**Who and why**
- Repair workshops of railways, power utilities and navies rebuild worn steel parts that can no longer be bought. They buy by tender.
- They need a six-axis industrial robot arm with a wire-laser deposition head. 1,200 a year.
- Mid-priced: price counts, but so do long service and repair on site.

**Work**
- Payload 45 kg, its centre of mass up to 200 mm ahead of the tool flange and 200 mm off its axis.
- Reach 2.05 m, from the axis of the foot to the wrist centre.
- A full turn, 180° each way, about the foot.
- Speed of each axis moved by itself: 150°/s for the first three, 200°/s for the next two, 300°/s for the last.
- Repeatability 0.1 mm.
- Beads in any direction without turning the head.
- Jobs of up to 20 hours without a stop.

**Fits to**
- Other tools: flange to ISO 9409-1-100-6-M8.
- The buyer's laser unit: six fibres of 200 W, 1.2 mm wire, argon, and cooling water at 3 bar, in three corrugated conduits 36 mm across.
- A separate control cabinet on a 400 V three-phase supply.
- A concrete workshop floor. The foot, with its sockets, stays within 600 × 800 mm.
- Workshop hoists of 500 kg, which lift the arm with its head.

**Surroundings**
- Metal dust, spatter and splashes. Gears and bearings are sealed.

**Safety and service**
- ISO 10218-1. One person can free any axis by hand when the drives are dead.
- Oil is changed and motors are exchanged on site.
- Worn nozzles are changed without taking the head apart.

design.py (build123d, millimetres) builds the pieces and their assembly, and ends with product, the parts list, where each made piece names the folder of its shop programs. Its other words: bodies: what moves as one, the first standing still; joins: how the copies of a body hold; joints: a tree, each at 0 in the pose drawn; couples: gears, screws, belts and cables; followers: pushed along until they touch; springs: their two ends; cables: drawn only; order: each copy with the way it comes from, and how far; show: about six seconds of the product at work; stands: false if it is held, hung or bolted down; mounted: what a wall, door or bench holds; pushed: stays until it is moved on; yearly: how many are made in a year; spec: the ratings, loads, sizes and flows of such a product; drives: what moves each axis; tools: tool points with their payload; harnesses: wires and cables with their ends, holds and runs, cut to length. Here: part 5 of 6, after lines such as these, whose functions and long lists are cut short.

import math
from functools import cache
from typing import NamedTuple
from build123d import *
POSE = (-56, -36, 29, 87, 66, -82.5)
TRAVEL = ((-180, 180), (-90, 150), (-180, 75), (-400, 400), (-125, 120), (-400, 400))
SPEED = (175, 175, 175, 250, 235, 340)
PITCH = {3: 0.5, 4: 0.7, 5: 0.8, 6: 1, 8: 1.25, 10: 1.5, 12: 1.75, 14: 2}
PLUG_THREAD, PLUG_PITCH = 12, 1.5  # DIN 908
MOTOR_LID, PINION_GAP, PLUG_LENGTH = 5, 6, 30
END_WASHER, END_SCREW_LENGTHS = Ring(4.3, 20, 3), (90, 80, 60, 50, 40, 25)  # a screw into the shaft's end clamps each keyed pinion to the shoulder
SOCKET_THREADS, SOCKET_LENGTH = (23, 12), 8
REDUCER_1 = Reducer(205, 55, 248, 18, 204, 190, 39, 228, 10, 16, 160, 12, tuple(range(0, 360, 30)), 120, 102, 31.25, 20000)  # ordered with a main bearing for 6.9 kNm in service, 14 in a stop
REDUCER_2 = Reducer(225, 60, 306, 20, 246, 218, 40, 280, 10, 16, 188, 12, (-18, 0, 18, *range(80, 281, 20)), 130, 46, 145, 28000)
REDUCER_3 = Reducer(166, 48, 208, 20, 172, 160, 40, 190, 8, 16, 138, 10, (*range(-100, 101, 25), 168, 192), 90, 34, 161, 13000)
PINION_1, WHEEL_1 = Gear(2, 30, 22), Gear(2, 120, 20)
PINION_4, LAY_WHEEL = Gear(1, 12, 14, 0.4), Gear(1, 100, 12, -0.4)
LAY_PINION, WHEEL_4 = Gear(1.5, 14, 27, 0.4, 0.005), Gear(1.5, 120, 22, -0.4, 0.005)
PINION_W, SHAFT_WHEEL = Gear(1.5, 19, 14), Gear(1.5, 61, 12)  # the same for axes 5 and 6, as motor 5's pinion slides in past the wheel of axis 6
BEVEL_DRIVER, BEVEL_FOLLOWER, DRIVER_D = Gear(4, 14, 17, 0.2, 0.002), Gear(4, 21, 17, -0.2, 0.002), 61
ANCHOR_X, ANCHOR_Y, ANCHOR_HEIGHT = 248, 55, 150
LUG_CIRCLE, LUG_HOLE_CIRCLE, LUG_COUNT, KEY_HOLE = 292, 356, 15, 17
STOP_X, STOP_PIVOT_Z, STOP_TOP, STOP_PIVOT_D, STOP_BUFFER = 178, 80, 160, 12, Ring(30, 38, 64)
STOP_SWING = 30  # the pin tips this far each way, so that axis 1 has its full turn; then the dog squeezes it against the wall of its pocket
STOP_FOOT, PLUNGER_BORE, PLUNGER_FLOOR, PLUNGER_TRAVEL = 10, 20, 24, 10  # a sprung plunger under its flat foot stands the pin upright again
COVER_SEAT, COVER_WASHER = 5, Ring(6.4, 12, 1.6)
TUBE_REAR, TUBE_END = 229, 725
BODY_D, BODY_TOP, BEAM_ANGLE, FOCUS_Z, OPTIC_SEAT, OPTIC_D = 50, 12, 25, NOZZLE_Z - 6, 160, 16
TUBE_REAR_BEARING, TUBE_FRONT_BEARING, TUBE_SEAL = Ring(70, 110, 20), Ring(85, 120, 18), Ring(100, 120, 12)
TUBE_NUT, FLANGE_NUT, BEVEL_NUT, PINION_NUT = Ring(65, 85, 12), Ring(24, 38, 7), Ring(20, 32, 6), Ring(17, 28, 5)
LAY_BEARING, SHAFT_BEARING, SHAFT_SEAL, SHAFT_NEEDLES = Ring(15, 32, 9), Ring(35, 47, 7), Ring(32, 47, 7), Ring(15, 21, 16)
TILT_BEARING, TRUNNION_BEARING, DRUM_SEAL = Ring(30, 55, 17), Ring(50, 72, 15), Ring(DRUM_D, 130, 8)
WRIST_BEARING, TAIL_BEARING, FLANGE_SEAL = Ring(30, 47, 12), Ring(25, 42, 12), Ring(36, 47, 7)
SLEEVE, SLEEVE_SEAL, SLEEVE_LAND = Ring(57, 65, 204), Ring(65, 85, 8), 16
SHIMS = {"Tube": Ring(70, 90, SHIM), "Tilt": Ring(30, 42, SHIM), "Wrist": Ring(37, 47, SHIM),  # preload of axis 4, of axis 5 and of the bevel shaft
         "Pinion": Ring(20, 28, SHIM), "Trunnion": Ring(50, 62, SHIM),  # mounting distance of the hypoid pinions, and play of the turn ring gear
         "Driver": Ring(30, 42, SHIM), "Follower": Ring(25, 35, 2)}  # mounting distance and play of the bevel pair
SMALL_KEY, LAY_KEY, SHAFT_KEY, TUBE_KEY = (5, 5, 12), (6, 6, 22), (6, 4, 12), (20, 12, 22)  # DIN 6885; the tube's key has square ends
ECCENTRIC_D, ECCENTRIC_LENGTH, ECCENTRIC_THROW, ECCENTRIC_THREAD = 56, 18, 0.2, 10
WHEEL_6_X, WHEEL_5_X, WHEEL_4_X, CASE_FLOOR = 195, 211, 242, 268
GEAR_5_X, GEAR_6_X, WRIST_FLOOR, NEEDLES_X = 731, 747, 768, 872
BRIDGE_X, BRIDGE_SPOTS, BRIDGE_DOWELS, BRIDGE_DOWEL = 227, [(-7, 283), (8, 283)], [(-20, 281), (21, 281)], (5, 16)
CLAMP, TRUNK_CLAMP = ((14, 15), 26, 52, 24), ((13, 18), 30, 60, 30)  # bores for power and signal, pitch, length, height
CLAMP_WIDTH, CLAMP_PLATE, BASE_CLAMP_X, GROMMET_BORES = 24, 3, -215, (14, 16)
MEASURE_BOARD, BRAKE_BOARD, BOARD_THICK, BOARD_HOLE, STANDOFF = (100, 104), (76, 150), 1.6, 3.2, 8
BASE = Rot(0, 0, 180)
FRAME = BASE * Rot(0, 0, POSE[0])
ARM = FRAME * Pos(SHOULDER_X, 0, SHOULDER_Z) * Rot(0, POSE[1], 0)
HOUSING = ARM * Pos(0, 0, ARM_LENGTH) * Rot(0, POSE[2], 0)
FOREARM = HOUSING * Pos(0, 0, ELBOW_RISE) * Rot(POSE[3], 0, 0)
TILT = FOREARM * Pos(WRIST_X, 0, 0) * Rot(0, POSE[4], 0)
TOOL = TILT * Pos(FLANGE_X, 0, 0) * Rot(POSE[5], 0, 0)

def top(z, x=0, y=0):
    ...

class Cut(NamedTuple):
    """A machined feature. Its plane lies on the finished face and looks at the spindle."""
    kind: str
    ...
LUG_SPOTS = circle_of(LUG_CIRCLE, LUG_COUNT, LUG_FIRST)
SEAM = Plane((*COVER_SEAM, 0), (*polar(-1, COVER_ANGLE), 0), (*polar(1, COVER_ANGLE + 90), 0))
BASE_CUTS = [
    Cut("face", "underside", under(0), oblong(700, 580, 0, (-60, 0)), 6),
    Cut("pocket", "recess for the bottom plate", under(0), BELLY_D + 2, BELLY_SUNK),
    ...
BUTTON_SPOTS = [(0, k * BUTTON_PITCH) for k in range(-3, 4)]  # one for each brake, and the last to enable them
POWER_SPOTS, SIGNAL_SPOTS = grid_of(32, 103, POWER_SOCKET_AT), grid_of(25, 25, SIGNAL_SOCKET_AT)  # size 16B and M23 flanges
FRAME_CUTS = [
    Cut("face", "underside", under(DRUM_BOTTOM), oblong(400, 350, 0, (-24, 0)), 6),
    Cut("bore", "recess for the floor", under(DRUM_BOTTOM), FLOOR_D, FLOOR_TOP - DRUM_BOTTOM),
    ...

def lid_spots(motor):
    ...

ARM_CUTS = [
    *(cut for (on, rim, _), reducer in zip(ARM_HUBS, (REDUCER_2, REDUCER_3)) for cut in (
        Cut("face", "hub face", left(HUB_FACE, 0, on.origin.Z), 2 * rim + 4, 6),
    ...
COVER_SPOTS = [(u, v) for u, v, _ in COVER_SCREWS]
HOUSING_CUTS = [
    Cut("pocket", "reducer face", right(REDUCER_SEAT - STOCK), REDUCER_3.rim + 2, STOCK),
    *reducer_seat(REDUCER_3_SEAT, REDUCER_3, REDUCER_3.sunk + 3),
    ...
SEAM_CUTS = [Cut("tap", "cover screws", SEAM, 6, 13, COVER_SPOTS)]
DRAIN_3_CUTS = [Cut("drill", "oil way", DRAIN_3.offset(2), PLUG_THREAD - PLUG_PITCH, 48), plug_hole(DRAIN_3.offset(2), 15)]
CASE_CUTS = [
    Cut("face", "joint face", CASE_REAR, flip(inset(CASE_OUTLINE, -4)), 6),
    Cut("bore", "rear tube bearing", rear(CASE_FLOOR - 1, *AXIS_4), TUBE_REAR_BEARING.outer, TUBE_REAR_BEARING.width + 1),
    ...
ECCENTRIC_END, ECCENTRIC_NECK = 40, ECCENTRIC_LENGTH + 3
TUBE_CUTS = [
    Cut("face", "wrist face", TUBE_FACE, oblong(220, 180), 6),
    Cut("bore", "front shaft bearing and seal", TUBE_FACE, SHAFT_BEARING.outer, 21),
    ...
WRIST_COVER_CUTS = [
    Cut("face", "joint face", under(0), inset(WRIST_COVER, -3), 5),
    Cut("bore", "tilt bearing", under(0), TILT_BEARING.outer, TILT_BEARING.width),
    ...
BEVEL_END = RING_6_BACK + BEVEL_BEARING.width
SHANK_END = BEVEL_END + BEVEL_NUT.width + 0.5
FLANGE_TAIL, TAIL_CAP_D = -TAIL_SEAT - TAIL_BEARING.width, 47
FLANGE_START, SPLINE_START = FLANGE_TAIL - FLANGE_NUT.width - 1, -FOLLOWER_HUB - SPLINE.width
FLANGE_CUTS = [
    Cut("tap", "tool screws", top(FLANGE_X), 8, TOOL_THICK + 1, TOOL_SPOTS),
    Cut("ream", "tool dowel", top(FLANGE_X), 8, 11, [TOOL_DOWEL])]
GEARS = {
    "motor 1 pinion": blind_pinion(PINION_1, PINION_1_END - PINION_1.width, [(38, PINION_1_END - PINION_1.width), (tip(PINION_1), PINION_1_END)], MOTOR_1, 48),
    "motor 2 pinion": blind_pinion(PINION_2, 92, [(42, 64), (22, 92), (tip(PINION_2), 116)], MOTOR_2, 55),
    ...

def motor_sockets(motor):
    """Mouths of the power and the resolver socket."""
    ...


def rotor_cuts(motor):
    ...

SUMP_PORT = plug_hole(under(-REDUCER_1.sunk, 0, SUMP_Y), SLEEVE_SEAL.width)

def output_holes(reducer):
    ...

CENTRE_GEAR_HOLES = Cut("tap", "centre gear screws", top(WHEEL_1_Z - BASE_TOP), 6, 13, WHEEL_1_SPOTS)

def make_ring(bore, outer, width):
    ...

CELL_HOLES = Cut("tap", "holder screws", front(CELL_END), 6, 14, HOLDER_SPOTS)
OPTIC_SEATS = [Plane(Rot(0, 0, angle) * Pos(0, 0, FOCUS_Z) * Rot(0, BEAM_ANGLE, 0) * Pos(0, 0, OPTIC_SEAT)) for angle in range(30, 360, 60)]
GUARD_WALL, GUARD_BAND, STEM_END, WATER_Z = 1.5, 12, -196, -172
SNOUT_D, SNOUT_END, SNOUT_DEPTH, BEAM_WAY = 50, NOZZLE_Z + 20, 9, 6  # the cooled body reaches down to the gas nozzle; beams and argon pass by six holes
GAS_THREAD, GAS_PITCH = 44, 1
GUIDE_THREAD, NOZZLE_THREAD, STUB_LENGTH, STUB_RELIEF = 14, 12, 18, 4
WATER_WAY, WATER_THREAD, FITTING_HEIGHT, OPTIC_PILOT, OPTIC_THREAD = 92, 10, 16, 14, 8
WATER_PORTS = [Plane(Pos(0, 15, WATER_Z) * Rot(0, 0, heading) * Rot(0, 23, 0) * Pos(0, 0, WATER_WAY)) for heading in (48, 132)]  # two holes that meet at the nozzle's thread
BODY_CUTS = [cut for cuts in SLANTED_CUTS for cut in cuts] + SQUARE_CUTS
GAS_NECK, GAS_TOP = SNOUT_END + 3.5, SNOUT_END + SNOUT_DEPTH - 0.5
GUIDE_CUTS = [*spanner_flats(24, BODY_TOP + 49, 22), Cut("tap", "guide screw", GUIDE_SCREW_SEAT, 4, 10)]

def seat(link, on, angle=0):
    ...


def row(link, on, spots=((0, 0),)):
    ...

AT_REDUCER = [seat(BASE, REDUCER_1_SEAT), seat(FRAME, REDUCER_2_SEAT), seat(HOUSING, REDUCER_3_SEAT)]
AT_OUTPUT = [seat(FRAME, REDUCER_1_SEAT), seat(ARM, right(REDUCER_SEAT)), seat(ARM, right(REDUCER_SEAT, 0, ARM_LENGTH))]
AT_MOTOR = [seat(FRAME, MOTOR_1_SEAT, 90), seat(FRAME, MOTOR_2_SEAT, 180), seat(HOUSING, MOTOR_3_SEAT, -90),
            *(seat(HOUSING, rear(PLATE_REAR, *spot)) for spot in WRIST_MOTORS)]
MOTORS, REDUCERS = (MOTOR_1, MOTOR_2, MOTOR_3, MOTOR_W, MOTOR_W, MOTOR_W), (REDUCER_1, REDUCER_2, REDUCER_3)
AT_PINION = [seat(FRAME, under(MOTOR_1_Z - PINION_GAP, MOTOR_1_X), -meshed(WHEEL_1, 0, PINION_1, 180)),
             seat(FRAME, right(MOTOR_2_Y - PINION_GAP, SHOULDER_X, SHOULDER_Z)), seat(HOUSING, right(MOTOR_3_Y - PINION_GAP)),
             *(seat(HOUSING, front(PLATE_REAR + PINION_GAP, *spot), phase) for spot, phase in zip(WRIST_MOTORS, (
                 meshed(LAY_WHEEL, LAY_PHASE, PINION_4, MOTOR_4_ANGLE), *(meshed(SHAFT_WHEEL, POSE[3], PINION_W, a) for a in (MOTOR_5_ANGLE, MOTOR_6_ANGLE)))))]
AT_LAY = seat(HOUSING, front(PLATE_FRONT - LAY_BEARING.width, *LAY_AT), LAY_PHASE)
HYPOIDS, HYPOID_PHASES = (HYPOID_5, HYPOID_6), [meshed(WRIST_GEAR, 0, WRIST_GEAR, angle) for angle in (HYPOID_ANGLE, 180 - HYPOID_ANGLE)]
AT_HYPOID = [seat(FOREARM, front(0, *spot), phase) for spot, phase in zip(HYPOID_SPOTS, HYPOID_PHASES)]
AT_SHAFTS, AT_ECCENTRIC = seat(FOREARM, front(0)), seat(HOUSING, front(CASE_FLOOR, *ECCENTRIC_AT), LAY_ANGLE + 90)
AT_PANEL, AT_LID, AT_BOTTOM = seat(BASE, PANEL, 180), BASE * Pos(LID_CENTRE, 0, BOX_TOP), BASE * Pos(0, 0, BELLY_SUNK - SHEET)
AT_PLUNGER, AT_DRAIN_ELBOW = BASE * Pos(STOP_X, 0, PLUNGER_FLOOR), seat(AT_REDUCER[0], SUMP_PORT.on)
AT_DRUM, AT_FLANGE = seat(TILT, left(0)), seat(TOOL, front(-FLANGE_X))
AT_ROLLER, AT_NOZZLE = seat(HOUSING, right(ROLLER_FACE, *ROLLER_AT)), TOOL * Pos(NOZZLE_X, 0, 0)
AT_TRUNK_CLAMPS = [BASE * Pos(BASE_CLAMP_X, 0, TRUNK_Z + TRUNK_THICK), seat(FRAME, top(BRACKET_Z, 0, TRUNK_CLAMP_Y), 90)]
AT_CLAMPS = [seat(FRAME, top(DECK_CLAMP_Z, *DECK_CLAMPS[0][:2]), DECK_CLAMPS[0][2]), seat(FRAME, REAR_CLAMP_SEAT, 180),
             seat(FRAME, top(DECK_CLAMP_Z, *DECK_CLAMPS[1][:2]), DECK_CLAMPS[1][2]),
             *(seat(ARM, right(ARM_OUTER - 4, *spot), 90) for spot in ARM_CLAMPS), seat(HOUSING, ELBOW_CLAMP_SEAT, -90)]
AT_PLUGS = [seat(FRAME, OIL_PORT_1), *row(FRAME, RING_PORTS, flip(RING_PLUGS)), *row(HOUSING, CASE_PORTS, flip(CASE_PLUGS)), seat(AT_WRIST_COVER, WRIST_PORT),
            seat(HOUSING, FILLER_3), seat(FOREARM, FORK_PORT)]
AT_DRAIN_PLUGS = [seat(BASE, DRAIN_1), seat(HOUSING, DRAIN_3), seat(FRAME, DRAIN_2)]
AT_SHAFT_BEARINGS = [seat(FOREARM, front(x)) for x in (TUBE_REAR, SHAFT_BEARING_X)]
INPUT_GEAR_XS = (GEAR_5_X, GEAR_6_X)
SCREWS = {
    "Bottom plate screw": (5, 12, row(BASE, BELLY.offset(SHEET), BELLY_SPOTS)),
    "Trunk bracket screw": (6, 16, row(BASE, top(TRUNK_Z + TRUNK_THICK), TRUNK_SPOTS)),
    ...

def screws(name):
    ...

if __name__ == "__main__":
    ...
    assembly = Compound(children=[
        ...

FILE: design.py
        *screws("Reducer 1 case screw"),  # Reducer 1 case screw
        *screws("Reducer 2 case screw"),  # Reducer 2 case screw
        *screws("Reducer 3 case screw"),  # Reducer 3 case screw
        *screws("Reducer 1 output screw"),  # Reducer 1 output screw
        *screws("Reducer 2 output screw"),  # Reducer 2 output screw
        *screws("Reducer 3 output screw"),  # Reducer 3 output screw
        *screws("Frame screw"),  # Frame screw
        *screws("Centre gear screw"),  # Centre gear screw
        *screws("Motor 1 screw"),  # Motor 1 screw
        *screws("Motor 2 screw"),  # Motor 2 screw
        *screws("Motor 3 screw"),  # Motor 3 screw
        *screws("Wrist motor screw"),  # Wrist motor screw
        *screws("Pinion 1 screw"),  # Pinion 1 screw
        *screws("Pinion 2 screw"),  # Pinion 2 screw
        *screws("Pinion 3 screw"),  # Pinion 3 screw
        *screws("Pinion 4 screw"),  # Pinion 4 screw
        *screws("Pinion 5 screw"),  # Pinion 5 screw
        *screws("Pinion 6 screw"),  # Pinion 6 screw
        *screws("Bridge screw"),  # Bridge screw
        *screws("Motor lid screw"),  # Motor lid screw
        *screws("Cable bracket screw"),  # Cable bracket screw
        *screws("Trunk clamp screw"),  # Trunk clamp screw
        *screws("Cable clamp screw"),  # Cable clamp screw
        *screws("Damper screw"),  # Damper screw
        *screws("Motor plate screw"),  # Motor plate screw
        *screws("Gear case screw"),  # Gear case screw
        *[place * make_ring(*COVER_WASHER) for place in row(HOUSING, SEAM.offset(COVER_SEAT), COVER_SPOTS)],  # Rear cover washer
        *screws("Rear cover screw"),  # Rear cover screw
        *screws("Wrist screw"),  # Wrist screw
        *screws("Retainer screw"),  # Retainer screw
        *screws("Wrist cover screw"),  # Wrist cover screw
        *screws("Side cap screw"),  # Side cap screw
        *screws("Ring gear screw"),  # Ring gear screw
        *screws("Tool screw"),  # Tool screw
        *screws("Head plate screw"),  # Head plate screw
        *screws("Load cell screw"),  # Load cell screw
        *screws("Feeder screw"),  # Feeder screw
        *screws("Body clamp screw"),  # Body clamp screw
        *screws("Pinch screw"),  # Pinch screw
        *screws("Guard screw"),  # Guard screw
        *screws("Guide screw"),  # Guide screw
        *screws("Inlet foot screw"),  # Inlet foot screw
        *screws("Inlet screw"),  # Inlet screw
        *screws("Head cover screw"),  # Head cover screw
        *screws("Holder bracket screw"),  # Holder bracket screw
        *screws("Axle screw"),  # Axle screw
        *screws("Holder screw"),  # Holder screw
    ])


# ================================================================ pieces
WHITE, BLACK, STEEL, ALLOY, ANODISED = "#d9d9d3 paint", "#17171b paint", "ground steel", "aluminium", "#17171b anodised"
IRON, CAST_ALLOY, WROUGHT, SHEET_ALLOY = "ductile iron", "aluminium A356", "aluminium 6061-T6", "aluminium 5052-H32"
MADE = {
    "Base": (IRON, WHITE), "Frame": (IRON, WHITE), "Lower arm": (IRON, WHITE), "Arm housing": (IRON, WHITE), "Forearm tube": (IRON, WHITE),
    "Gear case": (CAST_ALLOY, WHITE), "Wrist fork": (CAST_ALLOY, WHITE), "Wrist cover": (CAST_ALLOY, WHITE), "Base lid": (CAST_ALLOY, WHITE),
    "Rear cover": ("PC-ABS V0", "#d9d9d3 plastic"), "Motor plate": (WROUGHT, WHITE), "Frame floor": ("structural steel S355", WHITE),
    "Bottom plate": ("steel DC01", "zinc steel"), "Connector plate": ("steel DC01", BLACK), "Outlet bracket": ("steel DC01", "zinc steel"),
    "Cable bracket": ("steel DC01", WHITE), "Motor 1 lid": (SHEET_ALLOY, WHITE), "Motor 2 lid": (SHEET_ALLOY, WHITE),
    "Measurement board": ("FR4", "green"), "Brake board": ("FR4", "green"), "Stop pin": ("alloy steel 42CrMo4", "blackened steel"),
    "Stop plunger": ("brass C360", "brass"), "Stop spring": ("spring steel", "steel"), "Pinion bridge": ("steel C45", "steel"), "Seal ring": ("steel C45", "blackened steel"),
    "Cable sleeve": ("steel C45", STEEL), "Outer shaft": ("steel C45", STEEL), "Inner shaft": ("hardened shaft steel", STEEL),
    **{name.capitalize(): ("case-hardening steel 16MnCr5", STEEL) for name in GEARS},
    "Tilt housing": ("steel C45", "hard chrome"), "Support disc": ("steel C45", "steel"), "Tool flange": ("alloy steel 42CrMo4", "nickel"),
    "Lay eccentric": ("steel C45", "blackened steel"), "Bearing retainer": ("structural steel S355", "steel"), "Flange spacer": ("steel C45", STEEL),
    "Stop dog": ("structural steel S355", WHITE), "Trunk bracket": ("mild steel S235", "zinc steel"), "Conduit hoop": ("mild steel S235", BLACK),
    "Inlet foot plate": ("steel DC01", "zinc steel"), "Ring gear shim": ("steel DC01", "steel"), "Side cap": (WROUGHT, WHITE), "Tail cap": (WROUGHT, ALLOY),
    "Holder bracket": ("mild steel S235", BLACK), "Holder axle": ("stainless steel 303", "stainless steel"), "Holder hub": ("acetal (POM)", "black plastic"), "Holder ball": ("HDPE", "black plastic"),
    "Centring ring": (WROUGHT, ALLOY), "Head adapter": (WROUGHT, ALLOY), "Head plate": (WROUGHT, ALLOY),
    "Body clamp": (WROUGHT, ANODISED), "Head body": (WROUGHT, ANODISED),
    "Wire guide": ("brass C360", "brass"), "Guide tube": ("stainless steel 304", "stainless steel"),
    "Wire nozzle": ("copper", "copper"), "Nozzle guard": ("stainless steel 304", "blackened steel"),
    "Gas nozzle": ("copper", "nickel"), "Left hose inlet": ("PC-ABS V0", "#5d5f62 plastic"), "Right hose inlet": ("PC-ABS V0", "#5d5f62 plastic"),
    "Head apron": (SHEET_ALLOY, BLACK), "Head cover": (SHEET_ALLOY, BLACK)}
MOTOR_NAMES = ("Motor 1", "Motor 2", "Motor 3", "Wrist motor")
MOTOR_SHARES = {"stator": 0.64, "rotor": 0.22, "brake": 0.12, "resolver": 0.02}  # of the unit's mass
REDUCER_SHARES = [{"case": 0.3, "output": 0.7 - share, "input": share} for share in (0.18, 0.03, 0.012)]
BEARINGS = {"Lay bearing": "BEARING 6002", "Rear tube bearing": "angular contact ball bearing 7014, 70x110x20",
            "Front tube bearing": "angular contact ball bearing 71917, 85x120x18", "Shaft bearing": "ball bearing 61807-2RS, 35x47x7",
            "Pinion bearing": "double-row angular contact ball bearing 3304, 20x52x22.2", "Tilt bearing": "taper roller bearing 32006, 30x55x17",
            "Trunnion bearing": "taper roller bearing 32910, 50x72x15", "Bevel bearing": "taper roller bearing 32005, 25x47x15",
            "Wrist bearing": "taper roller bearing 32906, 30x47x12", "Tail bearing": "taper roller bearing 32905, 25x42x12"}


def threads_of(*cuts):
    return [{"male": False, "d": cut.size, "pitch": cut.pitch, "from": point(cut.on.location, *spot, 0), "to": point(cut.on.location, *spot, -cut.depth)}
            for cut in cuts if cut.kind == "tap" for spot in cut.spots]


def thread(male, d, pitch, start, end):
    return [{"male": male, "d": d, "pitch": pitch, "from": start, "to": end}]


def point(place, x=0, y=0, z=0):
    return [round(v, 3) for v in (place * Pos(x, y, z)).position]


def way(place, x=0, y=0, z=1):
    return [round(v, 6) for v in ((place * Pos(x, y, z)).position - place.position).normalized()]


def rubber(name):
    return {"bought": name, "material": "rubber NBR", "finish": "black rubber"}


def steel(name, **more):
    return {"bought": name, "material": "steel", "finish": "steel", **more}


PIECES = {
    **{name: {"folder": name.lower().replace(" ", "_"), "material": material, "finish": finish} for name, (material, finish) in MADE.items()},
    **{name: {"bought": f"ISO4762 M{size}x{length}"} for name, (size, length, _) in SCREWS.items()},
    **{f"{name} {part}": {"bought": f"AC servo motor 400 V, frame {m.side}, {m.torque} Nm, {m.rpm} rpm, with 24 V spring brake and resolver",
                          "grams": round(m.grams * share), "finish": (WHITE if m in MOTORS[:2] else BLACK) if part == "stator" else "steel"}
       for name, m in zip(MOTOR_NAMES, MOTORS) for part, share in MOTOR_SHARES.items()},
    **{f"{name} O-ring": {"bought": f"ORING {m.pilot + 6}x2"} for name, m in zip(MOTOR_NAMES, MOTORS)},
    **{f"Reducer {k + 1} {part}": {"bought": f"cycloidal reducer with main bearing, size {r.body}, ratio {r.ratio}", "material": "steel",
                                   "grams": round(r.grams * share), "finish": WHITE if part == "case" else "steel"}
       for k, r in enumerate(REDUCERS) for part, share in REDUCER_SHARES[k].items()},
    **{f"Reducer {k + 1} {part} O-ring": {"bought": f"ORING {bore}x2"} for k, r in enumerate(REDUCERS) for part, bore in (("case", r.body + 4), ("output", r.spigot + 8))},
    **{f"{name} {ring}": steel(bought) for name, bought in BEARINGS.items() for ring in ("inner", "outer")},
    **{name: rubber("shaft seal DIN 3760 {}x{}x{} NBR".format(*size)) for name, size in (
        ("Sleeve seal", SLEEVE_SEAL), ("Tube seal", TUBE_SEAL), ("Shaft seal", SHAFT_SEAL), ("Drum seal", DRUM_SEAL), ("Flange seal", FLANGE_SEAL))},
    **{name: steel("parallel key DIN 6885 {}x{}x{}".format(*size)) for name, size in (
        ("Tube key", TUBE_KEY), ("Shaft key", SHAFT_KEY), ("Inner shaft key", SMALL_KEY), ("Lay key", LAY_KEY), *((f"{name} key", m.key) for name, m in zip(MOTOR_NAMES, MOTORS)))},
    "Shaft needle bearing": steel("sealed needle roller bearing HK1516-2RS"), "Pinion needle bearing": steel("needle roller bearing HK2520"),
    "Bevel needle bearing": steel("needle roller bearing HK3016"), "Bevel thrust bearing": steel("needle thrust bearing AXK3047 with washer AS3047"),
    "Pinion nut": steel("bearing nut KM3, M17x1", threads=thread(False, PINION_NUT.bore, 1, [0, 0, 0], [0, 0, PINION_NUT.width])),
    "Bevel nut": steel("bearing nut KM4, M20x1", threads=thread(False, BEVEL_NUT.bore, 1, [0, 0, 0], [0, 0, BEVEL_NUT.width])),
    "Eccentric nut": {"bought": f"ISO4032 M{ECCENTRIC_THREAD}"}, "Eccentric washer": steel("self-centring bonded sealing washer M10, 10.7x18x1.5"),
    "Tube nut": steel("bearing nut KM13, M65x2", threads=thread(False, TUBE_NUT.bore, 2, [0, 0, 0], [0, 0, TUBE_NUT.width])),
    "Flange nut": steel("bearing nut DIN 70852 M24x1.5", threads=thread(False, FLANGE_NUT.bore, 1.5, [0, 0, 0], [0, 0, FLANGE_NUT.width])),
    "Oil plug": steel("screw plug DIN 908 M12x1.5 with sealing ring", threads=thread(True, PLUG_THREAD, PLUG_PITCH, [0, 0, 0], [0, 0, -10])),
    "Drain plug": steel("taper screw plug DIN 906 M12x1.5", threads=thread(True, PLUG_THREAD, PLUG_PITCH, [0, 0, 0], [0, 0, -10])),
    **{name: {"bought": f"{kind} for a 10 mm oil hose", "material": "brass", "finish": "nickel", "threads": thread(True, PLUG_THREAD, PLUG_PITCH, [0, 0, 0], [0, 0, -length])}
       for name, kind, length in (("Drain elbow", "swivel elbow fitting M12x1.5 with face seal", 7), ("Drain union", "straight fitting M12x1.5 taper", 9))},
    "Bridge dowel": {"bought": "ISO2338 {}x{}".format(*BRIDGE_DOWEL)}, "Bridge needle bearing": steel("needle roller bearing HK1010"),
    "Lay needle bearing": steel("needle roller bearing HK1712"),
    "Pinion washer": steel("shaft end washer {}x{}x{}".format(*END_WASHER)),
    "Dowel": {"bought": "ISO2338 8x20"}, "Stop pivot": steel(f"heavy coiled spring pin ISO 8748 {STOP_PIVOT_D}x80"),
    "Stop buffer": {"bought": "polyurethane buffer sleeve {}x{}x{}, 95 Shore A".format(*STOP_BUFFER), "material": "TPU", "finish": "#5d5f62 plastic"},
    "Anchor stud": {"bought": f"ROD M16x{ANCHOR_HEIGHT}"}, "Anchor washer": {"bought": "ISO7089 M16"}, "Anchor nut": {"bought": "ISO4032 M16"},
    "Standoff": {"bought": f"STANDOFF M3x{STANDOFF}"}, "Rear cover washer": {"bought": "ISO7089 M6"},
    "Clamp nut": {"bought": "CLINCH M6"}, "Power socket nut": {"bought": "ISO10511 M4"}, "Earth washer": steel("serrated lock washer DIN 6798 A 6.4"),
    **{f"{name} shim": steel("shim ring DIN 988 {}x{}x{}".format(*size)) for name, size in SHIMS.items()},
    "Hole plug": {"bought": f"ribbed sealing plug for a hole of {KEY_HOLE}", "material": "TPE", "finish": "#d9d9d3 plastic"},
    "Power socket": {"bought": "heavy-duty modular panel socket, size 16B, 400 V, 4 contacts of 40 A and 26 of 16 A, with screen clamps", "finish": "dark grey paint", "grams": 260},
    "Signal socket": {"bought": "M23 flange socket, 6 poles", "finish": "nickel", "grams": 45},
    "Battery": {"bought": "lithium primary battery pack 7.2 V 2.6 Ah with fuse, in holder", "finish": "blue plastic", "grams": 50},
    "Button cap": rubber("sealing cap for a push button, 10 mm"), **{name: rubber(f"split cable grommet 24 x {bore}") for name, bore in zip(("Grommet", "Signal grommet"), GROMMET_BORES)},
    "Damper": {"bought": "polyurethane stop buffer 62x50x34 on a steel foot", "material": "TPU", "finish": "#b9b9b2 plastic", "grams": 260},
    "Cable clamp": {"bought": "split twin cable clamp with cover plate, {} and {} mm".format(*CLAMP[0]), "material": "PP", "finish": "#c9c9c4 plastic"},
    "Trunk clamp": {"bought": "split twin cable clamp with cover plate, {} and {} mm".format(*TRUNK_CLAMP[0]), "material": "PP", "finish": "#c9c9c4 plastic"},
    "Motor plug": {"bought": "M23 motor plug, 6 poles, 630 V 28 A", "finish": WHITE, "grams": 80},
    "Resolver plug": {"bought": "M12 plug, 8 poles, screened", "finish": WHITE, "grams": 25},
    "Load cell": {"bought": "load cell 500 N with collision mount", "finish": "dark grey paint", "grams": 1300, "threads": threads_of(CELL_HOLES)},
    "Wire feeder": {"bought": "wire feed unit with 24 V 40 W gear motor and two rollers", "finish": "dark grey paint", "grams": 2400},
    "Water fitting": {"bought": "push-in fitting M10x1 for a 6 mm hose, with captive face seal", "material": "brass", "finish": "nickel",
                      "threads": thread(True, WATER_THREAD, 1, [0, 0, 0], [0, 0, -6])},
    "Collimator": {"bought": "fibre collimator with focusing lens and lockable tip, tilt and focus screws, 200 W, 976 nm", "finish": "stainless steel", "grams": 60,
                   "threads": thread(True, OPTIC_D, 1, [0, 0, 0], [0, 0, -OPTIC_THREAD])}}
for piece_name, piece_cuts in {
        "Base": BASE_CUTS, "Frame": FRAME_CUTS, "Lower arm": ARM_CUTS, "Arm housing": HOUSING_CUTS + SEAM_CUTS + DRAIN_3_CUTS, "Forearm tube": TUBE_CUTS, "Tool flange": FLANGE_CUTS,
        "Head body": BODY_CUTS, "Reducer 1 case": [SUMP_PORT], "Gear case": CASE_CUTS, "Wrist cover": WRIST_COVER_CUTS,
        **{f"{name} rotor": rotor_cuts(m) for name, m in zip(MOTOR_NAMES, MOTORS)},
        "Reducer 1 input": [CENTRE_GEAR_HOLES], **{f"Reducer {k + 1} output": [output_holes(r)] for k, r in enumerate(REDUCERS)},
        **{f"Motor {k + 1} stator": [Cut("tap", "lid", top(m.length), 4, 10, lid_spots(m))] for k, m in enumerate(MOTORS[:2])}}.items():
    PIECES[piece_name]["threads"] = threads_of(*piece_cuts)
for plug_number, plug_name in enumerate(("Motor plug", "Resolver plug")):
    PIECES[plug_name]["threads"] = thread(False, SOCKET_THREADS[plug_number], 1, [0, 0, 0], [0, 0, SOCKET_LENGTH])
    for motor_number in (1, 2):
        socket_at = motor_sockets(MOTORS[motor_number - 1])[plug_number].location
        PIECES[f"Motor {motor_number} stator"]["threads"] += thread(True, SOCKET_THREADS[plug_number], 1, point(socket_at), point(socket_at, z=SOCKET_LENGTH))
PIECES["Forearm tube"]["threads"] += thread(True, TUBE_NUT.bore, 2, [TUBE_REAR, 0, 0], [WHEEL_4_X, 0, 0])
PIECES["Tool flange"]["threads"] += thread(True, FLANGE_NUT.bore, 1.5, [0, 0, FLANGE_START], [0, 0, FLANGE_TAIL])
PIECES["Lay eccentric"]["threads"] = thread(True, ECCENTRIC_THREAD, PITCH[ECCENTRIC_THREAD], [0, 0, ECCENTRIC_NECK], [0, 0, ECCENTRIC_END])
PIECES["Wire guide"]["threads"] = thread(True, GUIDE_THREAD, PITCH[GUIDE_THREAD], [0, 0, BODY_TOP - STUB_LENGTH], [0, 0, BODY_TOP - STUB_RELIEF]) + threads_of(*GUIDE_CUTS)
PIECES["Head body"]["threads"] += thread(False, GAS_THREAD, GAS_PITCH, [0, 0, SNOUT_END], [0, 0, SNOUT_END + SNOUT_DEPTH])
PIECES["Gas nozzle"]["threads"] = thread(True, GAS_THREAD, GAS_PITCH, [0, 0, GAS_NECK], [0, 0, GAS_TOP])
PIECES["Wire nozzle"]["threads"] = thread(True, NOZZLE_THREAD, PITCH[NOZZLE_THREAD], [0, 0, STEM_END + STUB_RELIEF], [0, 0, STEM_END + STUB_LENGTH])

COUNTS = {**{name: len(places) for name, (_, _, places) in SCREWS.items()}, "Anchor stud": 6, "Anchor washer": 6, "Anchor nut": 6, "Standoff": 5, "Button cap": len(BUTTON_SPOTS),
          "Hole plug": LUG_COUNT, "Power socket nut": len(POWER_SPOTS),
          "Motor plug": 2, "Resolver plug": 2, "Bridge dowel": 2, "Shaft needle bearing": 2, "Inner shaft key": 2, "Pinion needle bearing": 2, "Pinion shim": 2, "Pinion nut": 2, "Bearing retainer": 2,
          "Rear cover washer": len(COVER_SPOTS), "Drum seal": 2, "Collimator": 6, "Water fitting": 2, **{f"Wrist motor {part}": 3 for part in ("stator", "brake", "resolver", "O-ring")},
          **{f"{name} bearing {ring}": 2 for name in ("Shaft", "Pinion") for ring in ("inner", "outer")}}


def copies(names):
    """Copies from a list such as "Base, Dowel-3, Damper-1..2"; a bare name stands for all of its copies."""
    found = []
    for name in names.split(", "):
        piece, _, numbers = name.rpartition("-")
        if not numbers[0].isdigit():
            piece, numbers = name, f"1..{COUNTS.get(name, 1)}"
        span = numbers.split("..")
        found += [f"{piece}-{n}" for n in range(int(span[0]), int(span[-1]) + 1)]
    return found


def motor_part(axis, part):
    return f"Motor {axis} {part}-1" if axis < 4 or part == "pinion" else f"Wrist motor {part}-{axis - 3}"


# ================================================================ bodies, joints and drives
BODIES = {name: copies(names) for name, names in {
    "base": "Base",
    "frame": "Frame, Frame floor, Frame screw, Dowel-8, Stop dog, Reducer 1 output, Reducer 1 output O-ring, Reducer 1 output screw, Cable sleeve, "
             "Motor 1 stator, Motor 1 brake, Motor 1 resolver, Motor 1 O-ring, Motor 1 screw, Motor 1 lid, Motor 2 stator, Motor 2 brake, Motor 2 resolver, "
             "Motor 2 O-ring, Motor 2 screw, Motor 2 lid, Motor lid screw, Motor plug, Resolver plug, Reducer 2 case, Reducer 2 case O-ring, Reducer 2 case screw, "
             "Cable bracket, Cable bracket screw, Trunk clamp-2, Trunk clamp screw-2, Clamp nut-2, Cable clamp-1..3, Cable clamp screw-1..3, Oil plug-1..3, Drain plug-3",
    "lower arm": "Lower arm, Reducer 2 output, Reducer 2 output O-ring, Reducer 2 output screw, Reducer 3 output, Reducer 3 output O-ring, Reducer 3 output screw, "
                 "Damper-1..2, Damper screw-1..4, Cable clamp-4..6, Cable clamp screw-4..6",
    "arm housing": "Arm housing, Rear cover, Rear cover washer, Rear cover screw, Grommet, Signal grommet, Motor plate, Motor plate screw, Dowel-1..2, Gear case, Gear case screw, "
                   "Oil plug-4..5, Oil plug-7, Drain plug-2, Pinion bridge, Bridge needle bearing, Bridge dowel, Bridge screw, Lay needle bearing, "
                   "Reducer 3 case, Reducer 3 case O-ring, Reducer 3 case screw, Motor 3 stator, Motor 3 brake, Motor 3 resolver, Motor 3 O-ring, Motor 3 screw, "
                   "Wrist motor stator, Wrist motor brake, Wrist motor resolver, Wrist motor O-ring, Wrist motor screw, Lay bearing outer, Rear tube bearing outer, "
                   "Lay eccentric, Eccentric washer, Eccentric nut, Front tube bearing outer, Tube seal, Damper-3..4, Damper screw-5..8, Cable clamp-7, Cable clamp screw-7, "
                   "Holder bracket, Conduit hoop, Holder bracket screw, Holder axle, Axle screw",
    "forearm": "Forearm tube, Seal ring, Tube key, Tube wheel, Tube nut, Tube shim, Rear tube bearing inner, Front tube bearing inner, Shaft bearing outer, Shaft seal, Dowel-3..6, "
               "Wrist fork, Wrist screw, Pinion bearing outer, Pinion needle bearing, Bearing retainer, Retainer screw, Drum seal, Tilt bearing outer, Wrist cover, "
               "Wrist cover screw, Oil plug-6, Oil plug-8, Wrist shim, Side cap, Side cap screw, Trunnion bearing outer, Bevel bearing outer",
    "tilt housing": "Tilt housing, Support disc, Ring gear shim, Tilt ring gear, Ring gear screw, Tilt shim, Tilt bearing inner, Trunnion shim, Trunnion bearing inner, "
                    "Bevel needle bearing, Driver shim, Bevel thrust bearing, Wrist bearing outer, Tail bearing outer, Flange seal, Tail cap",
    "tool": "Tool flange, Flange nut, Bevel follower, Follower shim, Flange spacer, Wrist bearing inner, Tail bearing inner, "
            "Centring ring, Dowel-7, Head adapter, Tool screw, Head plate, "
            "Head plate screw, Load cell, Load cell screw, Wire feeder, Feeder screw, Body clamp, Body clamp screw, Pinch screw, Head body, Collimator, Water fitting, Wire guide, Guide tube, Guide screw, "
            "Wire nozzle, Nozzle guard, Guard screw, Gas nozzle, Left hose inlet, Right hose inlet, Inlet screw, Inlet foot plate, Inlet foot screw, Head apron, Head cover, Head cover screw",
    **{f"rotor {axis}": ", ".join([motor_part(axis, part) for part in ("rotor", "pinion", "key")] + [f"Pinion {axis} screw"]
                                  + [f"Reducer {axis} input"] * (axis in (2, 3)) + [f"Pinion washer-{axis - 4}"] * (axis > 4)) for axis in range(1, 7)},
    "centre gear": "Centre gear, Centre gear screw, Reducer 1 input",
    "lay shaft": "Lay shaft, Lay wheel, Lay key, Lay bearing inner",
    "outer shaft": "Outer shaft, Outer shaft wheel, Outer shaft gear, Shaft key-1..2, Shaft bearing inner, Shaft needle bearing",
    "inner shaft": "Inner shaft, Inner shaft wheel, Inner shaft gear, Inner shaft key",
    "tilt pinion": "Tilt hypoid pinion, Tilt input gear, Shaft key-3, Pinion bearing inner-1, Pinion shim-1, Pinion nut-1",
    "turn pinion": "Turn hypoid pinion, Turn input gear, Shaft key-4, Pinion bearing inner-2, Pinion shim-2, Pinion nut-2",
    "bevel shaft": "Bevel driver, Turn ring gear, Bevel bearing inner, Bevel nut",
    "stop pin": "Stop pin, Stop buffer",
    "stop plunger": "Stop plunger",
    "hose holder": "Holder hub, Holder ball, Holder screw"}.items()}
# Bearing rings, seals, dowels, spring pins and clinched parts are drawn at their nominal sizes; their fits (k6, N7, m6) or oversize give the grip
JOINS = [[a, b, how] for how, pairs in {
    "press": [("Standoff", "Connector plate"), ("Stop pivot, Hole plug", "Base"), ("Sleeve seal", "Reducer 1 case"), ("Cable sleeve", "Frame"),
              ("Stop buffer", "Stop pin"), ("Dowel-8", "Frame floor"), ("Clamp nut-1", "Trunk bracket"), ("Clamp nut-2", "Cable bracket"),
              ("Lay wheel, Lay bearing inner", "Lay shaft"), ("Bridge needle bearing", "Pinion bridge"),
              ("Lay needle bearing", "Lay eccentric"), ("Rear tube bearing outer, Front tube bearing outer, Tube seal, Dowel-1..2, Bridge dowel", "Gear case"),
              ("Seal ring, Tube wheel, Rear tube bearing inner, Front tube bearing inner, Shaft bearing outer, Shaft seal, Dowel-3..4", "Forearm tube"),
              ("Shaft bearing inner, Shaft needle bearing, Outer shaft wheel, Outer shaft gear", "Outer shaft"), ("Inner shaft wheel, Inner shaft gear", "Inner shaft"),
              ("Pinion bearing outer, Pinion needle bearing, Drum seal, Trunnion bearing outer, Dowel-5..6", "Wrist fork"),
              ("Pinion bearing inner-1, Tilt input gear", "Tilt hypoid pinion"), ("Pinion bearing inner-2, Turn input gear", "Turn hypoid pinion"),
              ("Tilt bearing outer", "Wrist cover"), ("Tilt bearing inner", "Support disc"),
              ("Trunnion bearing inner, Bevel needle bearing, Wrist bearing outer, Tail bearing outer, Flange seal, Tail cap", "Tilt housing"),
              ("Bevel bearing inner", "Bevel driver"), ("Wrist bearing inner, Tail bearing inner, Dowel-7", "Tool flange")],
    "weld": [("Stop dog", "Frame floor"), ("Conduit hoop", "Holder bracket")]}.items()
    for names, host in pairs for a in copies(names) for b in copies(host)]

LINKS = list(BODIES)[:7]
AXES = [(FRAME, (0, 0, 1)), (ARM, (0, 1, 0)), (HOUSING, (0, 1, 0)), (FOREARM, (1, 0, 0)), (TILT, (0, 1, 0)), (TOOL, (1, 0, 0))]


def hinge(name, on, place, axis=(0, 0, 1), **more):
    return {"name": name, "type": "hinge", "on": on, "moves": name, "at": point(place), "axis": way(place, *axis), **more}

JOINTS = [
    *(hinge(f"axis {k + 1}", LINKS[k], *AXES[k], moves=LINKS[k + 1], range=[end - POSE[k] for end in TRAVEL[k]]) for k in range(6)),
    hinge("centre gear", "frame", AT_OUTPUT[0]), hinge("rotor 1", "frame", AT_MOTOR[0]), hinge("rotor 2", "frame", AT_MOTOR[1]), hinge("rotor 3", "arm housing", AT_MOTOR[2]),
    *(hinge(f"rotor {axis}", "arm housing", AT_PINION[axis - 1]) for axis in (4, 5, 6)), hinge("lay shaft", "arm housing", AT_LAY),
    hinge("outer shaft", "forearm", AT_SHAFT_BEARINGS[0]), hinge("inner shaft", "forearm", AT_SHAFT_BEARINGS[0]),
    hinge("tilt pinion", "forearm", AT_HYPOID[0] * Pos(0, 0, WRIST_FLOOR)), hinge("turn pinion", "forearm", AT_HYPOID[1] * Pos(0, 0, WRIST_FLOOR)),
    hinge("bevel shaft", "tilt housing", AT_DRUM), hinge("hose holder", "arm housing", AT_ROLLER),
    hinge("stop pin", "base", BASE * Pos(STOP_X, 0, STOP_PIVOT_Z), (1, 0, 0), range=[-STOP_SWING, STOP_SWING], holds_by="load"),
    hinge("stop plunger", "base", AT_PLUNGER * Pos(0, 0, 2 * PLUNGER_TRAVEL), type="slide", range=[-PLUNGER_TRAVEL, 0])]


def couple(follows, drive, ratio, follower, driver, **more):
    return {"follows": follows, "drive": drive, "ratio": ratio, "between": [f"{follower}-1", f"{driver}-1"], **more}


SPUR_1, SPUR_4, LAY_4, SPUR_W = (wheel.teeth / pinion.teeth for wheel, pinion in ((WHEEL_1, PINION_1), (WHEEL_4, LAY_PINION), (LAY_WHEEL, PINION_4), (SHAFT_WHEEL, PINION_W)))
TILT_RATIO, TURN_RATIO = (hypoid.teeth / hypoid.starts for hypoid in HYPOIDS)
BEVEL_RATIO = BEVEL_FOLLOWER.teeth / BEVEL_DRIVER.teeth
COUPLES = [
    couple("centre gear", "axis 1", -REDUCER_1.ratio, "Reducer 1 input", "Reducer 1 output", unit=True),
    couple("rotor 1", "centre gear", -SPUR_1, "Motor 1 pinion", "Centre gear"),
    couple("rotor 2", "axis 2", -REDUCER_2.ratio, "Reducer 2 input", "Reducer 2 output", unit=True),
    couple("rotor 3", "axis 3", REDUCER_3.ratio, "Reducer 3 input", "Reducer 3 output", unit=True),
    couple("lay shaft", "axis 4", -SPUR_4, "Lay shaft", "Tube wheel"),
    couple("rotor 4", "lay shaft", -LAY_4, "Motor 4 pinion", "Lay wheel"),
    couple("tilt pinion", "axis 5", TILT_RATIO, "Tilt hypoid pinion", "Tilt ring gear"),
    couple("outer shaft", "tilt pinion", -1, "Outer shaft gear", "Tilt input gear"),
    couple("rotor 5", "outer shaft", -SPUR_W, "Motor 5 pinion", "Outer shaft wheel"),
    couple("bevel shaft", "axis 6", -BEVEL_RATIO, "Bevel driver", "Bevel follower"),
    couple("turn pinion", "bevel shaft", -TURN_RATIO, "Turn hypoid pinion", "Turn ring gear"),
    couple("inner shaft", "turn pinion", -1, "Inner shaft gear", "Turn input gear"),
    couple("rotor 6", "inner shaft", -SPUR_W, "Motor 6 pinion", "Inner shaft wheel")]
RATIOS = (REDUCER_1.ratio * SPUR_1, REDUCER_2.ratio, REDUCER_3.ratio, SPUR_4 * LAY_4, SPUR_W * TILT_RATIO, SPUR_W * TURN_RATIO * BEVEL_RATIO)
EFFICIENCY = (0.8, 0.85, 0.85, 0.94, 0.81, 0.78)
DRIVES = [{"joint": f"axis {k + 1}", "by": [motor_part(k + 1, "stator"), motor_part(k + 1, "rotor")], "rated": round(m.torque * ratio * share),
           "peak": round(2.2 * m.torque * ratio * share), "speed": SPEED[k], "brake": True, **({"with": f"axis {k}"} if k > 3 else {})}
          for k, (m, ratio, share) in enumerate(zip(MOTORS, RATIOS, EFFICIENCY))]
for set_name, gear_set, nut_x in zip(("Tilt", "Turn"), HYPOIDS, INPUT_GEAR_XS):
    PIECES |= {f"{set_name} {part}": steel(f"hypoid gear set {gear_set.teeth}:{gear_set.starts}, case-hardened and lapped") for part in ("hypoid pinion", "ring gear")}
    PIECES[f"{set_name} hypoid pinion"]["threads"] = thread(True, PINION_NUT.bore, 1, [0, 0, nut_x - PINION_NUT.width], [0, 0, nut_x])
PIECES |= {name: steel(f"bevel gear set {BEVEL_FOLLOWER.teeth}:{BEVEL_DRIVER.teeth}, module {BEVEL_DRIVER.module}, splined, case-hardened and lapped") for name in ("Bevel driver", "Bevel follower")}
PIECES["Bevel driver"]["threads"] = thread(True, BEVEL_NUT.bore, 1, [0, 0, BEVEL_END], [0, 0, SHANK_END])

# ================================================================ order of assembly
FORWARD, BACK, LEFT, RIGHT, UP, DOWN = (1, 0, 0), (-1, 0, 0), (0, 1, 0), (0, -1, 0), (0, 0, 1), (0, 0, -1)
OUT_OF_HOUSING = [300 * v for v in way(HOUSING, *SEAM.z_dir)]


def put(names, place=None, side=UP, travel=80):
    return {"put": [names] if names.startswith("@") else copies(names), **({"from": way(place, *side), "travel": travel} if place else {})}


def screw_in(names, travel=0, aside=None):
    """One step for each direction in which these screws go in."""
    steps = {}
    for copy in copies(names):
        name, _, number = copy.rpartition("-")
        _, length, places = SCREWS[name]
        out = way(places[int(number) - 1])
        move = {"path": [[travel * v for v in out], aside]} if aside else {"from": out, "travel": travel or length + 10}
        steps.setdefault((name, *(round(v, 3) for v in out)), {"put": [], **move})["put"].append(copy)
    return list(steps.values())


def group(name, steps, place=None, side=UP, travel=80):
    return [{"group": name, "steps": steps}, put(f"@{name}", place, side, travel)]


def bearing(name, number=1):
    return f"{name} bearing inner-{number}, {name} bearing outer-{number}"


def motor_in(axis):
    at, first = AT_MOTOR[axis - 1], 4 * (axis - 4) + 1
    unit, step = group(f"motor {axis}", [
        put(", ".join(motor_part(axis, part) for part in MOTOR_SHARES)), put(motor_part(axis, "O-ring"), at, DOWN),
        put(motor_part(axis, "key"), AT_PINION[axis - 1], FORWARD), put(motor_part(axis, "pinion"), at, DOWN),
        *([put(f"Pinion washer-{axis - 4}", at, DOWN)] if axis > 4 else []), *screw_in(f"Pinion {axis} screw")], at, UP, 140)
    if axis < 4:
        return [unit, step, *screw_in(f"Motor {axis} screw")]
    return [unit, {"put": step["put"], "path": [[70 * v for v in way(at)], OUT_OF_HOUSING]}, *screw_in(f"Wrist motor screw-{first}..{first + 3}", 195, OUT_OF_HOUSING)]


def reducer_in(n, *more):
    at = AT_REDUCER[n - 1]
    return [*group(f"reducer {n}", [put(f"Reducer {n} case, Reducer {n} output, Reducer {n} input"), put(f"Reducer {n} case O-ring", at, DOWN),
                                    put(f"Reducer {n} output O-ring", at), *more], at, UP, 120), *screw_in(f"Reducer {n} case screw")]


def hypoid_in(k, name):
    at = AT_HYPOID[k]
    return group(f"{name.lower()} pinion", [put(f"{name} hypoid pinion"), put(f"Pinion shim-{k + 1}", at, DOWN), put(bearing("Pinion", k + 1), at, DOWN),
                                            put(f"Shaft key-{k + 3}", at, FORWARD)], at, DOWN, 200)


PEDESTAL = [
    put("Base"), put("Earth washer", BASE, UP, 200), *screw_in("Earth screw", 200), put("Stop spring", BASE, UP, 120), put("Stop plunger", BASE, UP, 120),
    {"put": ["Drain union-1"], "path": [[90 * v for v in way(BASE, *LEFT)], [0, 0, -80]]}, put("Drain plug-1", AT_DRAIN_PLUGS[0], UP, 30),
    *group("stop pin", [put("Stop pin"), put("Stop buffer", BASE)], BASE), put("Stop pivot", BASE, FORWARD, 100),
    *reducer_in(1, put("Sleeve seal, Drain elbow", BASE, DOWN)),
    *group("floor", [put("Frame floor"), put("Stop dog", BASE, DOWN), put("Dowel-8", BASE)], BASE),
    *screw_in("Reducer 1 output screw"), put("Centre gear", BASE), *screw_in("Centre gear screw"),
    *group("frame", [put("Frame"), put("Cable sleeve", BASE, DOWN, 120)], BASE, UP, 200), *screw_in("Frame screw", 220),
    *({"put": [f"Hole plug-{k + 1}"], "path": [[0, 0, 10], [70 * v for v in way(BASE, *spot, 0)]]} for k, spot in enumerate(LUG_SPOTS)),
    put("Bottom plate", BASE, DOWN), *screw_in("Bottom plate screw")]
FOREARM_UNIT = [
    put("Gear case"), put(bearing("Front tube"), FOREARM, FORWARD), put("Tube seal", FOREARM, FORWARD),
    *group("eccentric", [put("Lay eccentric"), put("Lay needle bearing", FOREARM, BACK)], FOREARM, BACK, 130), put("Eccentric washer", FOREARM, FORWARD), put("Eccentric nut", FOREARM, FORWARD),
    *group("tube", [put("Forearm tube"), put("Seal ring", FOREARM, BACK, 200)], FOREARM, FORWARD, 200), put("Tube shim", FOREARM, BACK, 120), put(bearing("Rear tube"), FOREARM, BACK, 120),
    {"put": ["Tube key-1"], "path": [[10 * v for v in way(FOREARM)], [100 * v for v in way(FOREARM, *BACK)]]},
    put("Tube wheel", FOREARM, BACK, 100), put("Tube nut", FOREARM, BACK),
    put("Bridge dowel", FOREARM, BACK), *group("bridge", [put("Pinion bridge"), put("Bridge needle bearing", FOREARM, BACK)], FOREARM, BACK), *screw_in("Bridge screw", 60),
    *group("lay shaft", [put("Lay shaft"), put("Lay key", AT_LAY, FORWARD), put("Lay wheel", AT_LAY, DOWN), put(bearing("Lay"), AT_LAY, DOWN)], FOREARM, BACK, 100),
    *group("outer shaft", [put("Outer shaft"), put("Shaft needle bearing-1", FOREARM, BACK), put("Shaft needle bearing-2", FOREARM, FORWARD),
                           put(bearing("Shaft", 1), FOREARM, BACK), put("Shaft key-1", AT_SHAFTS, FORWARD), put("Outer shaft wheel", FOREARM, BACK)], FOREARM, BACK, 580),
    put(bearing("Shaft", 2), FOREARM, FORWARD), put("Shaft seal", FOREARM, FORWARD), put("Shaft key-2", AT_SHAFTS, FORWARD), put("Outer shaft gear", FOREARM, FORWARD),
    *group("inner shaft", [put("Inner shaft"), put("Inner shaft key-1", AT_SHAFTS, FORWARD), put("Inner shaft wheel", FOREARM, BACK)], FOREARM, BACK, 590),
    put("Inner shaft key-2", AT_SHAFTS, FORWARD), put("Inner shaft gear", FOREARM, FORWARD), put("Dowel-1..2", FOREARM, BACK), put("Dowel-3..4", FOREARM, FORWARD)]
WRIST_UNIT = [
    put("Wrist fork"), put("Pinion needle bearing", FOREARM, BACK, 180), put(bearing("Trunnion"), TILT, LEFT, 170), put("Drum seal-1", TILT, LEFT, 130),
    *group("tilt housing", [put("Tilt housing"), put("Trunnion shim, Bevel needle bearing", TILT, RIGHT), put("Bevel driver", TILT, LEFT, 150),
                            put(bearing("Wrist"), TILT, FORWARD), put("Flange seal", TILT, FORWARD)], TILT, LEFT, 180),
    *hypoid_in(1, "Turn"), *(put(name, TILT, RIGHT) for name in ("Driver shim", "Bevel thrust bearing", "Turn ring gear", bearing("Bevel"), "Bevel nut")),
    {"put": ["Flange spacer-1"], "path": [[11 * v for v in way(TILT, *BACK)], [130 * v for v in way(TILT, *LEFT)]]},
    put("Bevel follower", TILT, LEFT, 130), put("Tool flange", TILT, FORWARD, 140),
    put("Follower shim", TILT, BACK, 24), put(bearing("Tail"), TILT, BACK, 24), put("Flange nut", TILT, BACK, 12), put("Tail cap", TILT, BACK, 14),
    put("Drum seal-2", TILT, LEFT), *hypoid_in(0, "Tilt"), put("Bearing retainer", FOREARM, BACK), *screw_in("Retainer screw"),
    put("Tilt input gear, Turn input gear", FOREARM, BACK), put("Pinion nut", FOREARM, BACK),
    *(put(name, TILT, LEFT) for name in ("Support disc", "Ring gear shim", "Tilt ring gear")), *screw_in("Ring gear screw"),
    *(put(name, TILT, LEFT) for name in ("Tilt shim", bearing("Tilt"), "Dowel-5..6", "Wrist cover")), *screw_in("Wrist cover screw"),
    put("Wrist shim", TILT, RIGHT), put("Side cap", TILT, RIGHT), *screw_in("Side cap screw")]
UPPER_ARM = [
    put("Arm housing"), *reducer_in(3), put("Motor plate", HOUSING, FORWARD),
    *screw_in("Motor plate screw"), *group("forearm", FOREARM_UNIT, HOUSING, FORWARD), *screw_in("Gear case screw", 70, OUT_OF_HOUSING),
    *motor_in(5), *motor_in(4), *motor_in(6),
    *group("wrist", WRIST_UNIT, FOREARM, FORWARD),
    *screw_in("Wrist screw-1..3", 50, [80 * v for v in way(FOREARM, *DOWN)]), *screw_in("Wrist screw-4..6", 50, [80 * v for v in way(FOREARM)]),
    put("Damper-3..4", HOUSING, RIGHT), *screw_in("Damper screw-5..8")]
HEAD = [
    put("Centring ring", TOOL, FORWARD), put("Dowel-7", TOOL, FORWARD), put("Head adapter", TOOL, FORWARD), *screw_in("Tool screw"),
    put("Head plate", TOOL, FORWARD), *screw_in("Head plate screw"), put("Load cell, Wire feeder", TOOL, FORWARD), *screw_in("Load cell screw, Feeder screw"),
    put("Head apron", TOOL, FORWARD, 130), put("Body clamp", TOOL, FORWARD), *screw_in("Body clamp screw"),
    *group("optics", [put("Head body"), put("Wire guide", TOOL), put("Guide tube", TOOL, DOWN, 260), put("Wire nozzle", TOOL, DOWN),
                      *(put(f"{name}-{k}", seat(AT_NOZZLE, on)) for name, seats in (("Water fitting", WATER_PORTS), ("Collimator", OPTIC_SEATS)) for k, on in enumerate(seats, 1)),
                      put("Nozzle guard", TOOL, DOWN, 140), *screw_in("Guard screw"), put("Gas nozzle", TOOL, DOWN)], TOOL, DOWN, 160),
    *screw_in("Pinch screw, Guide screw"), *group("inlet", [put("Right hose inlet"), put("Left hose inlet", TOOL, LEFT), *screw_in("Inlet screw", 60)], TOOL, FORWARD),
    put("Inlet foot plate", TOOL, FORWARD, 220), *screw_in("Inlet foot screw", 220), put("Head cover", TOOL, FORWARD, 260), *screw_in("Head cover screw")]
ORDER = [
    *group("pedestal", PEDESTAL), *reducer_in(2),
    *group("lower arm", [put("Lower arm"), put("Damper-1..2", ARM, LEFT), *screw_in("Damper screw-1..4")], ARM, RIGHT), *screw_in("Reducer 2 output screw"),
    *group("cable bracket", [put("Cable bracket"), put("Clamp nut-2", FRAME, DOWN, 20)], FRAME, LEFT), *screw_in("Cable bracket screw"),
    put("Trunk clamp-2", FRAME, LEFT), *screw_in("Trunk clamp screw-2"),
    put("Drain plug-3", AT_DRAIN_PLUGS[2], UP, 30), *motor_in(1), *motor_in(2), put("Motor 1 lid", AT_MOTOR[0]), put("Motor 2 lid", AT_MOTOR[1]), *screw_in("Motor lid screw"),
    *group("upper arm", UPPER_ARM, ARM, LEFT), *screw_in("Reducer 3 output screw"), *motor_in(3),
    *(put(f"Oil plug-{k + 1}", at, UP, 30) for k, at in enumerate(AT_PLUGS)), put("Drain plug-2", AT_DRAIN_PLUGS[1], UP, 30), put("Grommet, Signal grommet", HOUSING, FORWARD, 30),
    {"group": "trunk bracket", "steps": [put("Trunk bracket"), put("Clamp nut-1", BASE, DOWN), put("Trunk clamp-1", BASE), *screw_in("Trunk clamp screw-1")]},
    {"put": ["@trunk bracket"], "path": [[0, 0, 18], [240 * v for v in way(BASE, *BACK)]]},
    *(put(f"Cable clamp-{k + 1}", at, UP, 30) for k, at in enumerate(AT_CLAMPS)), *screw_in("Cable clamp screw-2, Cable clamp screw-4..7", 160),
    *screw_in("Cable clamp screw-1", 45, [300 * v for v in way(FRAME, *LEFT)]), *screw_in("Cable clamp screw-3", 45, [300 * v for v in way(FRAME, *RIGHT)]),
    *screw_in("Trunk bracket screw", 200), *(put(f"Motor plug-{k + 1}, Resolver plug-{k + 1}", AT_MOTOR[k], FORWARD, 30) for k in range(2)),
    *group("connector plate", [put("Connector plate"), put("Standoff", AT_PANEL), put("Power socket, Signal socket", AT_PANEL), put("Battery, Measurement board", AT_PANEL, DOWN),
                               *screw_in("Power socket screw, Signal socket screw, Battery screw, Measurement board screw"), put("Power socket nut", AT_PANEL, DOWN)], AT_PANEL),
    put("Outlet bracket", AT_PANEL), *screw_in("Connector plate screw"),
    *group("base lid", [put("Base lid"), put("Button cap", BASE), put("Brake board", BASE, DOWN), *screw_in("Brake board screw")], BASE, UP, 30), *screw_in("Base lid screw"),
    put("Rear cover", seat(HOUSING, SEAM), UP, 250), put("Rear cover washer", seat(HOUSING, SEAM), UP, 30), *screw_in("Rear cover screw"),
    put("Anchor stud", BASE, UP, 50), put("Anchor washer", BASE, UP, 115), put("Anchor nut", BASE, UP, 110), *HEAD,
    *group("holder bracket", [put("Holder bracket"), put("Conduit hoop", HOUSING, UP)], AT_ROLLER),
    *screw_in("Holder bracket screw", 220), put("Holder hub", AT_ROLLER), put("Holder axle", AT_ROLLER),
    *screw_in("Axle screw", 80), put("Holder ball", AT_ROLLER), *screw_in("Holder screw")]

# ================================================================ wiring
# The cabinet is left out; its cables end at the two sockets of the base.
#   400 V, three phases from each of its six drives: power socket to motors 1 to 6, at 9.4, 18, 6.7 and 3 x 1.8 A (peaks of 21, 40, 15 and 4 A).
#   Earth: power socket to each motor's housing, and by a lead of its own to the earth screw in the base. Fuses for 400 V are in the cabinet.
#   Axis 1 twists both trunks 180 degrees each way over the 0.32 m that lie along it, 560 degrees a metre, which no jacketed cable of several cores bears.
#   So the motors have loose single cores in a common cover, as is usual inside such arms, and each resolver winding has a thin screened pair of its own.
#   24 V, 4 A, from its brake supply by way of both stop contactors: power socket, brake board J1, relay K1, and for each coil a fuse and a transistor in either lead; J2.
#   Stop circuit: the stop button opens both contactors, which cut the drives and the brake supply, and the RELEASE line; springs shut all brakes.
#   CHECK rests at 12 V on the standing supply. A shorted lower transistor or a wire chafed to earth pulls it low before the contactors close,
#   a shorted upper one pulls it high before RELEASE rises, and none of these alone frees a brake.
#   24 V, 1 A, standing and backed by a 2 Ah battery in the cabinet: power socket to brake board J1, for the release by hand.
#   24 V, 0.2 A, from its logic supply, and RS-422: signal socket to measurement board J1. J3 and J4 excite and read the six resolvers, and earth their screens.
#   7.2 V, 0.15 mA from the battery to J2 keeps the turn counts for two years; the line driver is dead then. Two diodes and a resistor keep it from being charged.
#   24 V, 2 A for the wire feeder, the load cell's bridge, laser light, wire, argon and water come from the laser unit through the three conduits.
MOTOR_CORES = [(1.5, 9.4), (4, 18), (1, 6.7), *[(0.5, 1.8)] * 3]  # mm2, amps at the rated torque
BRAKE_AMPS = (0.8, 1, 0.7, 0.45, 0.45, 0.45)
PHASES = (("U", "brown"), ("V", "black"), ("W", "grey"))
CORE_COLOURS = ("red", "yellow", "green", "white", "blue", "brown", "black")


def resolver_nets(axis):
    return ["EXC_A" if axis < 3 else "EXC_B", "GND", *(f"{wave}{axis}_{leg}" for wave in ("SIN", "COS") for leg in "PN"), "SCREEN"]


def end(on, by, place, **more):
    return {"on": on, "by": by, "at": point(place), "out": way(place), "row": way(place, *FORWARD), **more}


def motor_ends(socket, plug, exposed, covered):
    """Motors 1 and 2 stand in the open and have screwed plugs; the others lie under the rear cover."""
    ends = {}
    for axis, (at, motor) in enumerate(zip(AT_MOTOR, MOTORS), 1):
        by, reach, more = (exposed, PLUG_LENGTH, {"drawn": f"{plug}-{axis}"}) if axis < 3 else (covered, 0, {})
        ends[f"m{axis}"] = end(motor_part(axis, "stator"), by, seat(at, motor_sockets(motor)[socket].offset(reach)), fitted_in_place=True, keyed="numbered labels", **more)
    return ends


def clamp_holds(sides):
    """One bore of each twin clamp, from the base outward."""
    clamps = [*((f"t{k}", f"Trunk clamp-{k}", at, TRUNK_CLAMP) for k, at in enumerate(AT_TRUNK_CLAMPS, 1)),
              *((f"c{k}", f"Cable clamp-{k}", at, CLAMP) for k, at in enumerate(AT_CLAMPS, 1))]
    return {name: {"by": copy, "at": point(at, 0, side * size[1] / 2, size[3] / 2), "along": way(at, *FORWARD)} for (name, copy, at, size), side in zip(clamps, sides)}
